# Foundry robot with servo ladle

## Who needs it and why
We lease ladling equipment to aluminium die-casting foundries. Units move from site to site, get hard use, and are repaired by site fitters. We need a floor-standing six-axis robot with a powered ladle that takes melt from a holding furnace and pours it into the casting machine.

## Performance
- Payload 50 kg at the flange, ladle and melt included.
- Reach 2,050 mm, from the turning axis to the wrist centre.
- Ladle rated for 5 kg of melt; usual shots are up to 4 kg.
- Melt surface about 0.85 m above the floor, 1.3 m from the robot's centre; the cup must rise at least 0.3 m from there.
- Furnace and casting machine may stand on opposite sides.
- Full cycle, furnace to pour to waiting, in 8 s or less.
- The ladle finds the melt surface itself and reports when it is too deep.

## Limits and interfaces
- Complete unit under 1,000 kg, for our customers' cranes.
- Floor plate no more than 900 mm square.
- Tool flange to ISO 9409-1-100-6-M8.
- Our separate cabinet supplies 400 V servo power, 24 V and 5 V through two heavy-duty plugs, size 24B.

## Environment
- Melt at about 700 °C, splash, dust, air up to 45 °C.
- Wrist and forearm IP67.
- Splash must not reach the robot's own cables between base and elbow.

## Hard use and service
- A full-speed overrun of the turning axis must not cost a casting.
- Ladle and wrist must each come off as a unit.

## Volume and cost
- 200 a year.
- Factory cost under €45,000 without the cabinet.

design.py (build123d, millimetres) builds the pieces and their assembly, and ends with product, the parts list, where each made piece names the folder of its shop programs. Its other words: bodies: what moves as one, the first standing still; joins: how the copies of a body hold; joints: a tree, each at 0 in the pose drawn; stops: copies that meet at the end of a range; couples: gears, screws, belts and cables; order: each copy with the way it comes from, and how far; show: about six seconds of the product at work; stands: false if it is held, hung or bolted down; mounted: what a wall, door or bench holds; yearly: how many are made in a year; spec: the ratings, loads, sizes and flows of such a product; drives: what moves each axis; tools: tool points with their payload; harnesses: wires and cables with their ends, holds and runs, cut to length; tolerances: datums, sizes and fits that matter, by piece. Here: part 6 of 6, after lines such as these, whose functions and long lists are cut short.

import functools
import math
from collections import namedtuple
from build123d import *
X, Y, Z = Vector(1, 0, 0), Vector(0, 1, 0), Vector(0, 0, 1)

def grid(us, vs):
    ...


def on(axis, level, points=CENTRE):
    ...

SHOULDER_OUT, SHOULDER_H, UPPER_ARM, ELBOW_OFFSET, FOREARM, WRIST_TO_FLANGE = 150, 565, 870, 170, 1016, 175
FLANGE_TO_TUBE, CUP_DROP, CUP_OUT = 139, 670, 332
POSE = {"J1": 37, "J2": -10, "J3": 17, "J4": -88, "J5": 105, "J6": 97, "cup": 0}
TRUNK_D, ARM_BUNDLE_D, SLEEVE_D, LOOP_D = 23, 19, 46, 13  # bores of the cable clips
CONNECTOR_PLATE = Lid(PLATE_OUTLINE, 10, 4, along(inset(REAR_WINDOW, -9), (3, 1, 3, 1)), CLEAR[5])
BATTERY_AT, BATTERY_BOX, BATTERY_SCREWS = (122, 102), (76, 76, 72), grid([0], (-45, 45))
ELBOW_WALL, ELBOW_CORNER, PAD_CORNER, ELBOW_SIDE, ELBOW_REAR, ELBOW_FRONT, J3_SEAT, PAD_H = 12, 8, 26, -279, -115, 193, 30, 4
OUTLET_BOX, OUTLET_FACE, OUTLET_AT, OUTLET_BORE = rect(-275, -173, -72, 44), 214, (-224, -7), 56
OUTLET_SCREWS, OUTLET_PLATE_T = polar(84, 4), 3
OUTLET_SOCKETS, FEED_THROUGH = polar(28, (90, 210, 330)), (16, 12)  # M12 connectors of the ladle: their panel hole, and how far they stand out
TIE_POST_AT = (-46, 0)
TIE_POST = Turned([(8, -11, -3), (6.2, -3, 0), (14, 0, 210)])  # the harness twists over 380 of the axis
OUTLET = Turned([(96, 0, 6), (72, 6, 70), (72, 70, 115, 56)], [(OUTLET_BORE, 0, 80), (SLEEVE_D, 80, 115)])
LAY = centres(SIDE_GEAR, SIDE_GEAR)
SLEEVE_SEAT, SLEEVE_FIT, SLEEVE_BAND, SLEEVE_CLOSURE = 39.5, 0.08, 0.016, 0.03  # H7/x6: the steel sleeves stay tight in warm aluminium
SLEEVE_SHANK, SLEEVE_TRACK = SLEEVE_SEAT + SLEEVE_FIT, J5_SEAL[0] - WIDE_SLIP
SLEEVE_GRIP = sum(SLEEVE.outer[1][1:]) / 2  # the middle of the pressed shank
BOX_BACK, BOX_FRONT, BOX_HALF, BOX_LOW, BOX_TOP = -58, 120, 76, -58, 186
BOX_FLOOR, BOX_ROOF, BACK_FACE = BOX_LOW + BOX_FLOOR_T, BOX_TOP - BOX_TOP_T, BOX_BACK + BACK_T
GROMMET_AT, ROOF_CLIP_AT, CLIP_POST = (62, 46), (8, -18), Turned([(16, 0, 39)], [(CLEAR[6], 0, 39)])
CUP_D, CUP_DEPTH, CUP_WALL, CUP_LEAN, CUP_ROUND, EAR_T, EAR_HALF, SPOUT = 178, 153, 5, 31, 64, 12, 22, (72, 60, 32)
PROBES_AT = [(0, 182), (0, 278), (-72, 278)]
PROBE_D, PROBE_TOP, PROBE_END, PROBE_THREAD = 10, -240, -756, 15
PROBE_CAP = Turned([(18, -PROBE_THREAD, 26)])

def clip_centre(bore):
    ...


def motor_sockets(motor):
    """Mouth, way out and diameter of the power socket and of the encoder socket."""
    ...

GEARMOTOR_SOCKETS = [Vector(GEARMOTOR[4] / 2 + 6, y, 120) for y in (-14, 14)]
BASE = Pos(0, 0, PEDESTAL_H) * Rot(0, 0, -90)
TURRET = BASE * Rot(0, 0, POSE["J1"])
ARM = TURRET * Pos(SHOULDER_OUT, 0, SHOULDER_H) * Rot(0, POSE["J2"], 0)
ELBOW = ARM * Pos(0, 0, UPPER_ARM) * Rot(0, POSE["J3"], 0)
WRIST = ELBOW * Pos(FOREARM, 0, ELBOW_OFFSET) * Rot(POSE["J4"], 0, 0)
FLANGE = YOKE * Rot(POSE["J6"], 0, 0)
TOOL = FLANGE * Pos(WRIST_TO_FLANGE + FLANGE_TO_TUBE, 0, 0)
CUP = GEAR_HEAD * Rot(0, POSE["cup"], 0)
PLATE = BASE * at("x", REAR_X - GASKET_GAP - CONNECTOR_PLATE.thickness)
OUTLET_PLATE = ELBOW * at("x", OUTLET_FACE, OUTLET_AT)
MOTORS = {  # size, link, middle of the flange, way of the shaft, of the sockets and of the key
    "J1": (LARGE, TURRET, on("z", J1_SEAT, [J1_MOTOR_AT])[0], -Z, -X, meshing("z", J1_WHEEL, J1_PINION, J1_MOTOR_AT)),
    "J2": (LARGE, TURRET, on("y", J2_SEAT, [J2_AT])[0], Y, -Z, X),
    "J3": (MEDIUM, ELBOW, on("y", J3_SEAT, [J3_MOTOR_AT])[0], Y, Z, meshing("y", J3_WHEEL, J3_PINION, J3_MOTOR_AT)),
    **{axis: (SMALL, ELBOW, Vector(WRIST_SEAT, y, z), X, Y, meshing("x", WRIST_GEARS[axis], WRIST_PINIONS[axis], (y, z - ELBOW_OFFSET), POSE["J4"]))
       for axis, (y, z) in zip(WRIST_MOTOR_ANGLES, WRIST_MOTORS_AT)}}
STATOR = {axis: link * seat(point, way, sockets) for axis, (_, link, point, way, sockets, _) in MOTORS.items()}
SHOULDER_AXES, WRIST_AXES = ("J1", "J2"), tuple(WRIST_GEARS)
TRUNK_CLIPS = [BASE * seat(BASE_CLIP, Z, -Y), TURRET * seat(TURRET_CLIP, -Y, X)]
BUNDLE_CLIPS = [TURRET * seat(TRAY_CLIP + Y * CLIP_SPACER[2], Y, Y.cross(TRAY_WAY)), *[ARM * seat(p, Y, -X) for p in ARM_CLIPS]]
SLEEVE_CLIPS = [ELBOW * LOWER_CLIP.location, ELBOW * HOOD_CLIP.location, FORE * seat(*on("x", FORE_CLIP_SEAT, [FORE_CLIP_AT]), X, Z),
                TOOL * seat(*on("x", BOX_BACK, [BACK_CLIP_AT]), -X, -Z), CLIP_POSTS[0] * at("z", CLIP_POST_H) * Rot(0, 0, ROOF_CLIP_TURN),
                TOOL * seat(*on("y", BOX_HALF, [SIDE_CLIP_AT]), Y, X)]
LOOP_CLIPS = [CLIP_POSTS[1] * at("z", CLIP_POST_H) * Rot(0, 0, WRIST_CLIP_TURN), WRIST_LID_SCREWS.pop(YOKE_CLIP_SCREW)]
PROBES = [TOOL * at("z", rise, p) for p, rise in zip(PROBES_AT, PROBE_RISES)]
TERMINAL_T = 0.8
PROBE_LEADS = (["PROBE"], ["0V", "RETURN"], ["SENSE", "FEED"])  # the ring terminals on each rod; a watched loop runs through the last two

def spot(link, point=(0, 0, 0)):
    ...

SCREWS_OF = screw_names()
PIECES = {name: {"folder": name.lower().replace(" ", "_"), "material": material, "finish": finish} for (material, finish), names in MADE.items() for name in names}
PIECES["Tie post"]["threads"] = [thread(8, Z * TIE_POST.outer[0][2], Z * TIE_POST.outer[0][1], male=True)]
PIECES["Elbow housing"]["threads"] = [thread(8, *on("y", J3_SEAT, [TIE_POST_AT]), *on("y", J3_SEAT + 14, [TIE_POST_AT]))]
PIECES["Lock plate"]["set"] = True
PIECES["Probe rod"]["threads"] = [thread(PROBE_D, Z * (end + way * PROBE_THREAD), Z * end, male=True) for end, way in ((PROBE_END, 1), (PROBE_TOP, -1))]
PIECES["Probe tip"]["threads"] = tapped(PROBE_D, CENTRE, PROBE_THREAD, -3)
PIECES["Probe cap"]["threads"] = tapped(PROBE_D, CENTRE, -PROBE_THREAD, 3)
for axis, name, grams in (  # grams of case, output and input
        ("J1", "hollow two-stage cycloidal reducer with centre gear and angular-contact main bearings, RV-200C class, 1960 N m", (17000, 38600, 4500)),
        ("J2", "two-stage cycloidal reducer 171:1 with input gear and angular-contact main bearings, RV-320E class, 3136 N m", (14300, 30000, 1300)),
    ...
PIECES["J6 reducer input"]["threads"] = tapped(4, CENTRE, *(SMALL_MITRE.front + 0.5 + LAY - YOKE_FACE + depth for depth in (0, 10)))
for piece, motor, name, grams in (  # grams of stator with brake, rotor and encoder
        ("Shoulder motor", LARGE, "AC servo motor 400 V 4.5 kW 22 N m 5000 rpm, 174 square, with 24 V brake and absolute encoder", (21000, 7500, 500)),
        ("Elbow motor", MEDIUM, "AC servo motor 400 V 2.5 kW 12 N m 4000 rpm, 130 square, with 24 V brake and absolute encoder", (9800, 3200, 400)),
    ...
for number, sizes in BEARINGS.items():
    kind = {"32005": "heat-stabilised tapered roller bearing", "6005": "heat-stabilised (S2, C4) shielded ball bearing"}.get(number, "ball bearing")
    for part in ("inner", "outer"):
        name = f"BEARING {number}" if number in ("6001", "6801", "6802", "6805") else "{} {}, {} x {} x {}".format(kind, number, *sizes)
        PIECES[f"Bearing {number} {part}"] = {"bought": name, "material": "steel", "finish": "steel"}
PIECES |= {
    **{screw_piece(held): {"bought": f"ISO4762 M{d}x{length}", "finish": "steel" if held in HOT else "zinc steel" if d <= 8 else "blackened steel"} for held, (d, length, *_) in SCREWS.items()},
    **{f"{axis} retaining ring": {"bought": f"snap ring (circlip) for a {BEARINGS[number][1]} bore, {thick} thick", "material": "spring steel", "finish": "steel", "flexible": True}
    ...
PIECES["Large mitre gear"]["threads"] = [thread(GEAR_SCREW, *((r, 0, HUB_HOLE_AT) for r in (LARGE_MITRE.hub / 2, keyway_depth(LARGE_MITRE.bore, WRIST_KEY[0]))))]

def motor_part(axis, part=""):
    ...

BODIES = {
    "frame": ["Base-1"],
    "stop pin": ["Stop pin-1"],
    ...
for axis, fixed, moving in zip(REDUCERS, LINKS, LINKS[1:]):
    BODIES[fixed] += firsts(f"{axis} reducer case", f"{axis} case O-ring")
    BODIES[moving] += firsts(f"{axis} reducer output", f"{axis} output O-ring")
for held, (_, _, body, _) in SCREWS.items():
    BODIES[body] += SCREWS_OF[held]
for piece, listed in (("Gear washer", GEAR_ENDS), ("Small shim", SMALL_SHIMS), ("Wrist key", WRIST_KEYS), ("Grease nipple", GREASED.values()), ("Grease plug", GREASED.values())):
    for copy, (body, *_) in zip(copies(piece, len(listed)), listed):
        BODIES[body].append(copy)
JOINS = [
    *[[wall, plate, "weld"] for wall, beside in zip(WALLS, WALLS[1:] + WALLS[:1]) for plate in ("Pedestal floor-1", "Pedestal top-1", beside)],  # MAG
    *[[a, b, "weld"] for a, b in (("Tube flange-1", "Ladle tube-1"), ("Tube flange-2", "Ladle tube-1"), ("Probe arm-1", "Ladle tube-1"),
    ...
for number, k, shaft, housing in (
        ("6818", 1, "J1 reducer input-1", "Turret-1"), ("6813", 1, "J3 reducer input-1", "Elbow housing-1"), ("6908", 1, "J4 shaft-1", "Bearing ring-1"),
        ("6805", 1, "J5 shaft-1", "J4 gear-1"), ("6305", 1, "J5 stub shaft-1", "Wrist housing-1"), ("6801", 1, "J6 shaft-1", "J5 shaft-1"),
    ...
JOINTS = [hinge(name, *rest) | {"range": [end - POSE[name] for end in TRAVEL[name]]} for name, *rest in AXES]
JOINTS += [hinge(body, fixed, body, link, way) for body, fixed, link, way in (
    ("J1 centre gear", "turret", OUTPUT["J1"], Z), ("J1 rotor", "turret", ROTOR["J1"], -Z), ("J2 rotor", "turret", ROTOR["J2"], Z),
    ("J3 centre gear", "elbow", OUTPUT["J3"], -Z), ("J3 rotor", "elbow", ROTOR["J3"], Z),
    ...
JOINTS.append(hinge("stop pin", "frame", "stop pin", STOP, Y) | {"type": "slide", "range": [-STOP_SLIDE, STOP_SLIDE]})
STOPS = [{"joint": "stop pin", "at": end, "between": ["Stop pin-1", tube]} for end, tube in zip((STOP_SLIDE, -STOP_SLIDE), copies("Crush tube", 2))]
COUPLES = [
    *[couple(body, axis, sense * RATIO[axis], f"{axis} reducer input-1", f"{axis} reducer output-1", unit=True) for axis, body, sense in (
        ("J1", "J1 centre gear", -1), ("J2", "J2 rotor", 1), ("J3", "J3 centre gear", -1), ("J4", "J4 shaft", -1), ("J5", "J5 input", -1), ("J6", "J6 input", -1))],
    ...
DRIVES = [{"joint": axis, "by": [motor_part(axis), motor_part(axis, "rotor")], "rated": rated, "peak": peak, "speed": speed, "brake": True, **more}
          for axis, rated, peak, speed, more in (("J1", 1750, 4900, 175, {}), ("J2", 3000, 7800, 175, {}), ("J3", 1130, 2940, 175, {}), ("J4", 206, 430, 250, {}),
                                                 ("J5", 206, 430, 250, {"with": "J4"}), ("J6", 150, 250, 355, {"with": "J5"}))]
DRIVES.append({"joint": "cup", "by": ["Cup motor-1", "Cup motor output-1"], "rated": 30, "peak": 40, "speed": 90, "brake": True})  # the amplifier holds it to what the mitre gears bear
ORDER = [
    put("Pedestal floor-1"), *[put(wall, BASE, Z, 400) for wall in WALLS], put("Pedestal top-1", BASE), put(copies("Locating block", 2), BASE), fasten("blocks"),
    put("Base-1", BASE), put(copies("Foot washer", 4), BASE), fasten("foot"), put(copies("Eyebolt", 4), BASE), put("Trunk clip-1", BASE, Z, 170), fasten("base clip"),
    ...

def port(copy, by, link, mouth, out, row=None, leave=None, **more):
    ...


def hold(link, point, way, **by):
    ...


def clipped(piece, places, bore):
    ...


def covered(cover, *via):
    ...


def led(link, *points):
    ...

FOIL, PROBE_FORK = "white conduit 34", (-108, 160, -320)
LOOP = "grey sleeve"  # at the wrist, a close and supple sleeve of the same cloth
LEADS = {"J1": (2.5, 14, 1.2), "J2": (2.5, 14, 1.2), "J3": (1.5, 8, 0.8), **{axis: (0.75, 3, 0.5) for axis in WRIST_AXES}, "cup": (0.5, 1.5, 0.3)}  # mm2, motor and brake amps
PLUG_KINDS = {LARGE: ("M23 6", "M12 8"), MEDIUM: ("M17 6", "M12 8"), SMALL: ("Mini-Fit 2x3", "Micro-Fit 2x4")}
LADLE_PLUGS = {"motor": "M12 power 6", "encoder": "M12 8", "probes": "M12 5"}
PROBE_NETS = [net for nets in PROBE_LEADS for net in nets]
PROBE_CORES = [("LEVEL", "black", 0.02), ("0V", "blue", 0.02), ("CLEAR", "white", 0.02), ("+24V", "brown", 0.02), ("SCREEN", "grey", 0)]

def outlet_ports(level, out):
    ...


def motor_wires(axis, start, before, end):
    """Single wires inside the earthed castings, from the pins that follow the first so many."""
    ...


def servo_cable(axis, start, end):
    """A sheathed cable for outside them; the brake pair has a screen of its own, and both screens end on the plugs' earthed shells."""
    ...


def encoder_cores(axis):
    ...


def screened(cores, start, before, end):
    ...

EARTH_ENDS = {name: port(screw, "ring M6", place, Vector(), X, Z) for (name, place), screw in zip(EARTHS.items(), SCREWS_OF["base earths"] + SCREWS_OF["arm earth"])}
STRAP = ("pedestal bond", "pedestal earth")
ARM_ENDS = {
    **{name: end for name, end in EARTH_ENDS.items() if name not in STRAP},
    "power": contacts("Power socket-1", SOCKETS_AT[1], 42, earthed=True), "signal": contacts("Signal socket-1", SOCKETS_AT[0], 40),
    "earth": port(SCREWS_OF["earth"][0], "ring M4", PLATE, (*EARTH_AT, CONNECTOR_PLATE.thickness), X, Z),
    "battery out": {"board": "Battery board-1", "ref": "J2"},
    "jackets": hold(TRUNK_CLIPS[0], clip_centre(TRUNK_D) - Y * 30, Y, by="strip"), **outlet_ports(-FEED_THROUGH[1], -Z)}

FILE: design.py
for axis, (motor, link, *_) in MOTORS.items():
    for use, by, (mouth, way, _) in zip(("motor", "encoder"), PLUG_KINDS[motor], motor_sockets(motor)):
        ARM_ENDS[f"{axis} {use}"] = port(motor_part(axis), by, STATOR[axis], mouth, way, Y, Z if axis == "J1" else None, keyed="branch length and axis tag")
ARM_HOLDS = {
    **clipped("trunk", TRUNK_CLIPS, TRUNK_D), **clipped("arm", BUNDLE_CLIPS, ARM_BUNDLE_D),
    "post": hold(ELBOW, (TIE_POST_AT[0] + 17, J3_SEAT - TIE_POST.outer[-1][2] + 15, 0), -Y, tie="Tie post-1"),
    "wrist fork": hold(ELBOW, (-85, -62, 150), Z),
    "outlet fork": hold(ELBOW, (70, *OUTLET_AT), X)}
ARM_RUNS = [
    ["power", 115, "jackets"], covered("twisted", "signal", 95, "jackets"), ["battery out", 170, *led(BASE, (-370, -100, 100)), "jackets"],
    ["earth", 155, *led(BASE, (-385, -70, 62)), "jackets"], ["jackets", 30, "trunk 1"],
    ["supply earth", 170, "jackets"], ["arm bond", 125, "jackets"], ["plate bond", 75, "jackets"], ["arm 2", 75, "arm earth"],
    covered("braid", "trunk 1", 815, *led(BASE, (-200, 0, 45), (-90, 0, 22), (-25, 0, 48), (0, 0, 115), (0, 0, 300), (0, 0, 450)), "trunk 2"),
    covered("braid", "trunk 2", 505, *led(TURRET, (-15, -15, 595), (-70, -35, 570), (-130, -40, 470), (-160, -45, 400), (-185, -85, 400), (-185, -103, 450)), "J1 motor"),
    ["trunk 2", 560, *led(TURRET, (-15, -15, 595), (-70, -35, 570), (-130, -40, 470), (-155, -45, 385), (-175, -100, 395), (-172, -139, 450)), "J1 encoder"],
    covered("braid", "trunk 2", 490, *led(TURRET, (20, -15, 600), (48, -40, 570), (50, -45, 480), (90, -70, 385), (133, -125, 350)), "J2 motor"),
    ["trunk 2", 510, *led(TURRET, (20, -15, 600), (48, -40, 570), (52, -40, 480), (130, -60, 390), (168, -125, 375)), "J2 encoder"],
    covered("braid", "trunk 2", 910, *led(TURRET, (-15, 0, 600), (-70, -25, 600), (-125, -10, 575), (-140, -15, 490), (-135, 5, 410), (-130, 70, 390),
                                        (-138, 220, 385), (-115, 283, 398), (-40, 296, 425), (30, 296, 445)), "arm 1"),
    covered("braid", "arm 1", 480, *led(ARM, (0, 290, -20), (25, 250, 40), (15, 215, 110), (0, 196, 220)), "arm 2"),
    covered("braid", "arm 2", 101, "arm 3"),
    covered("braid", "arm 3", 870, *led(ARM, (0, 203, 600), (0, 222, 770), (0, 238, 830), (0, 215, 866), (0, 170, 870), (0, 20, 870)), "post"),
    covered("braid", "post", 255, *led(ELBOW, (-15, -225, 25), (35, -262, 42), (90, -235, 40)), "J3 motor"),
    ["post", 250, *led(ELBOW, (-15, -215, -30), (35, -250, -58), (90, -220, -64)), "J3 encoder"],
    covered("braid", "post", 365, *led(ELBOW, (-45, -215, 5), (-90, -215, 20), (-100, -150, 35), (-70, -90, 65), (-62, -68, 110)), "wrist fork"),
    *[["wrist fork", length, f"{axis} {use}"] for (axis, use), length in zip(grid(WRIST_AXES, ("motor", "encoder")), (195, 135, 120, 115, 75, 88))],
    covered("braid", "post", 145, *led(ELBOW, (-15, -210, -3), (25, -224, -6)), "outlet fork"),
    *[["outlet fork", 100, f"outlet {use}"] for use in LADLE_PLUGS]]
ARM_WIRES = [["PE", start, f"{end}.1", "2.5 mm2 green-yellow PTFE flex"] for start, end in (("power.PE", "supply earth"), ("plate bond.1", "earth"), ("arm bond.1", "arm earth"))]
ARM_CABLES = []
for k, axis in enumerate([*LEADS, "probes"]):
    sources = [f"signal.{4 * k + n + 1}" for n in range(4)]
    if axis in LEADS:
        unit = axis.replace("cup", "outlet")
        cores, end = encoder_cores(axis), f"{unit} encoder"
        sources += [f"battery out.{k + 1}", f"battery out.{len(LEADS) + k + 1}"]
        ARM_WIRES += motor_wires(axis, "power", 6 * k, f"{unit} motor")
    else:
        cores, end = PROBE_CORES, "outlet probes"
    ARM_WIRES += [[net, source, f"jackets.{7 * k + n + 1}", f"0.14 mm2 {colour}", load] for n, ((net, colour, load), source) in enumerate(zip(cores, [*sources, f"signal.{33 + k}"]))]
    ARM_CABLES.append(screened(cores, "jackets", 7 * k, end))

LADLE_ENDS = {
    **outlet_ports(OUTLET_PLATE_T + FEED_THROUGH[1], Z),
    "probe in": {"board": "Probe board-1", "ref": "J1"}, "probe out": {"board": "Probe board-1", "ref": "J2"},
    **{f"ring {net}": port(screw, "ring M4", place, Z * (PROBE_TOP + PROBE_CAP.outer[0][2] + TERMINAL_T * n), (Vector(PROBE_FORK[:2]) - Vector(p)).rotate(Axis.Z, 35 * n), Z)
       for screw, place, p, nets in zip(SCREWS_OF["terminals"], PROBES, PROBES_AT, PROBE_LEADS) for n, net in enumerate(nets)},
    **{f"cup {use}": port("Cup motor-1", LADLE_PLUGS[use], TOOL, mouth + Z * BOX_FLOOR, X, leave=Z) for use, mouth in zip(LADLE_PLUGS, GEARMOTOR_SOCKETS)}}
LADLE_HOLDS = {
    **clipped("sleeve", SLEEVE_CLIPS, SLEEVE_D), **clipped("loop", LOOP_CLIPS, LOOP_D),
    "outlet": hold(OUTLET_PLATE, Z * (OUTLET.outer[-1][2] - 7), Z, by="Cable outlet-1", after="Cable outlet-1"),
    "roof fork": hold(SLEEVE_CLIPS[4], clip_centre(SLEEVE_D) + Y * 38, Y),
    "grommet": hold(TOOL, (*GROMMET_AT, BOX_TOP - 3), -Z, by="Grommet-1", after="Grommet-1"),
    "probe fork": hold(TOOL, PROBE_FORK, -Z)}
LADLE_HOLDS["sleeve 6"]["after"] = "Sleeve clip-6"

LADLE_RUNS = [
    *[[f"outlet {use}", length, "outlet"] for use, length in zip(LADLE_PLUGS, (50, 56, 56))],
    covered(FOIL, "outlet", 495, *led(ELBOW, (390, -235, 10), (410, -240, 50), (370, -235, 90), (290, -215, 110)), "sleeve 1"),
    covered(FOIL, "sleeve 1", 325, *led(ELBOW, (-5, -185, 178), (-50, -155, 245)), "sleeve 2"),
    covered(FOIL, "sleeve 2", 955, *led(ELBOW, (10, -95, 325), (150, -85, 340), (300, -85, 350), (450, -70, 370), (610, -20, 385), (700, 70, 305)), "sleeve 3"),
    covered(LOOP, "sleeve 3", 1100, *led(ELBOW, (745, 105, 20), (800, 0, -170), (850, -105, 20), (885, -100, 210)), "loop 1"),  # winds round J4 either way
    covered(LOOP, "loop 1", 520, *led(WRIST, *on("y", -108, [(-108, 55), (-50, 80), (15, 40), (55, -30), (45, -105), (-5, -138)])), "loop 2"),  # lies round J5, over the lid
    covered(LOOP, "loop 2", 1100, *led(TOOL, (-168, -90, 50), (-150, -95, -130), (-130, 0, -280), (-105, 95, -130), (-88, 85, 45)), "sleeve 4"),  # winds round J6 either way
    covered(FOIL, "sleeve 4", 400, *led(TOOL, (-78, -70, 108), (-52, -118, 155), (-12, -116, 215), (22, -75, 246)), "sleeve 5"),
    covered(FOIL, "sleeve 5", 38, "roof fork"), covered("sleeve", "roof fork", 84, "grommet"),
    *[covered("sleeve", "grommet", length, end) for end, length in (("cup motor", 125), ("cup encoder", 115), ("probe in", 225), ("probe out", 230))],
    covered(FOIL, "roof fork", 255, *led(TOOL, (72, 72, 230), (88, 104, 178)), "sleeve 6"),
    covered(FOIL, "sleeve 6", 490, *led(TOOL, (90, 103, -10), (49, 115, -65), (-6, 135, -100), (-75, 150, -135), (-108, 158, -200)), "probe fork") | {"dressed": True},
    *[["probe fork", length, f"ring {net}"] for length, nets in zip((190, 230, 210), PROBE_LEADS) for net in nets]]
PROBE_WIRES = [[f"{net}>{nets[0]}" if n else net, f"probe out.{PROBE_NETS.index(net) + 1}", f"ring {net}.1", "AWG22 white PTFE", 0.01] for nets in PROBE_LEADS for n, net in enumerate(nets)]
HARNESSES = [
    {"name": "Battery", "after": "Battery board-1",
     "ends": {"cells": port("Battery box-1", "lead", PLATE, (*BATTERY_AT, 6), Z, X, pitch=3), "battery in": {"board": "Battery board-1", "ref": "J1"}},
     "holds": {"plate": hold(PLATE, (0, 151, CONNECTOR_PLATE.thickness + 1.5), X, by="tape", on="Connector plate-1")},
     "runs": [["cells", 165, *led(PLATE, (100, 130, 35)), "plate", 160, *led(PLATE, (-100, 140, 45)), "battery in"]],
     "wires": [["+6V", "cells.1", "battery in.1", "AWG24 red", 0.01], ["0V", "cells.2", "battery in.2", "AWG24 black", 0.01]]},
    {"name": "Pedestal strap", "after": "Drain plug-1", "ends": {name: EARTH_ENDS[name] for name in STRAP},
     "runs": [[STRAP[0], 230, *led(BASE, (-90, 285, 130), (-105, 305, 40)), STRAP[1]]], "wires": [["PE", *(f"{name}.1" for name in STRAP), "6 mm2 green-yellow"]]},
    {"name": "Arm", "after": "Arm clip-1", "ends": ARM_ENDS, "holds": ARM_HOLDS, "runs": ARM_RUNS, "wires": ARM_WIRES, "cables": ARM_CABLES},
    {"name": "Ladle", "after": "@ladle", "ends": LADLE_ENDS, "holds": LADLE_HOLDS, "runs": LADLE_RUNS, "wires": PROBE_WIRES,
     "cables": [servo_cable("cup", "outlet motor", "cup motor"), screened(encoder_cores("cup"), "outlet encoder", 0, "cup encoder"),
                screened(PROBE_CORES[:-1], "outlet probes", 0, "probe in")]}]


CYCLE = [  # J1 to J6, cup, seconds
    (-55, 20, -5, -84, 110, 116, 40, 1.2),  # over the furnace, the tube leaning 10 degrees so that the cup hangs lowest, the cup tipped back
    (-55, 35, -3, -77, 110, 134, 40, 0.6),  # dip until the probes meet the melt: the rim is then 23 under it, the gear head 20 above
    (-55, 20, -5, -84, 110, 116, 40, 0.5),  # lift: what is over the dose runs back
    (-55, 20, -5, -84, 110, 106, 0, 0.5),  # level
    (128, 30, -2, -74, 118, 122, 0, 1.7),  # swing to the shot sleeve
    (128, 30, -2, -74, 118, 122, -95, 1.2),  # pour
    (*POSE.values(), 1.2)]

TOLERANCES = {
    "Bearing sleeve": {"features": [{"at": [SLEEVE_SHANK / 2, 0, SLEEVE_GRIP], "size": [0, SLEEVE_BAND]}]},
    **{piece: {"features": [{"at": [x + SLEEVE_SEAT / 2, -SLEEVE_GRIP, 0], "size": "H7"}]} for piece, x in (("Wrist housing", 0), ("Wrist yoke", LAY))}}

product = {
    "name": "Six-axis foundry robot with servo ladle",
    "yearly": 200,
    "pieces": PIECES, "bodies": BODIES, "joins": JOINS, "joints": JOINTS, "stops": STOPS, "couples": COUPLES, "drives": DRIVES,
    "tools": [{"on": "Cup-1", "at": spot(CUP, (0, -CUP_OUT, -CUP_DEPTH / 2)), "payload_kg": 5},  # a full cup of melt
              {"on": "Tool flange-1", "at": spot(FLANGE, X * WRIST_TO_FLANGE), "payload_kg": 13}],
    "order": ORDER, "harnesses": HARNESSES, "tolerances": TOLERANCES,
    "show": [{"move": {axis: angle - POSE[axis] for axis, angle in zip(POSE, step)}, "seconds": step[-1]} for step in CYCLE],
    "stands": False, "mounted": ["Pedestal floor-1"],
    "spec": {"mates": [["Tool flange-1", "PCD 100"]], "grams": 783000}}
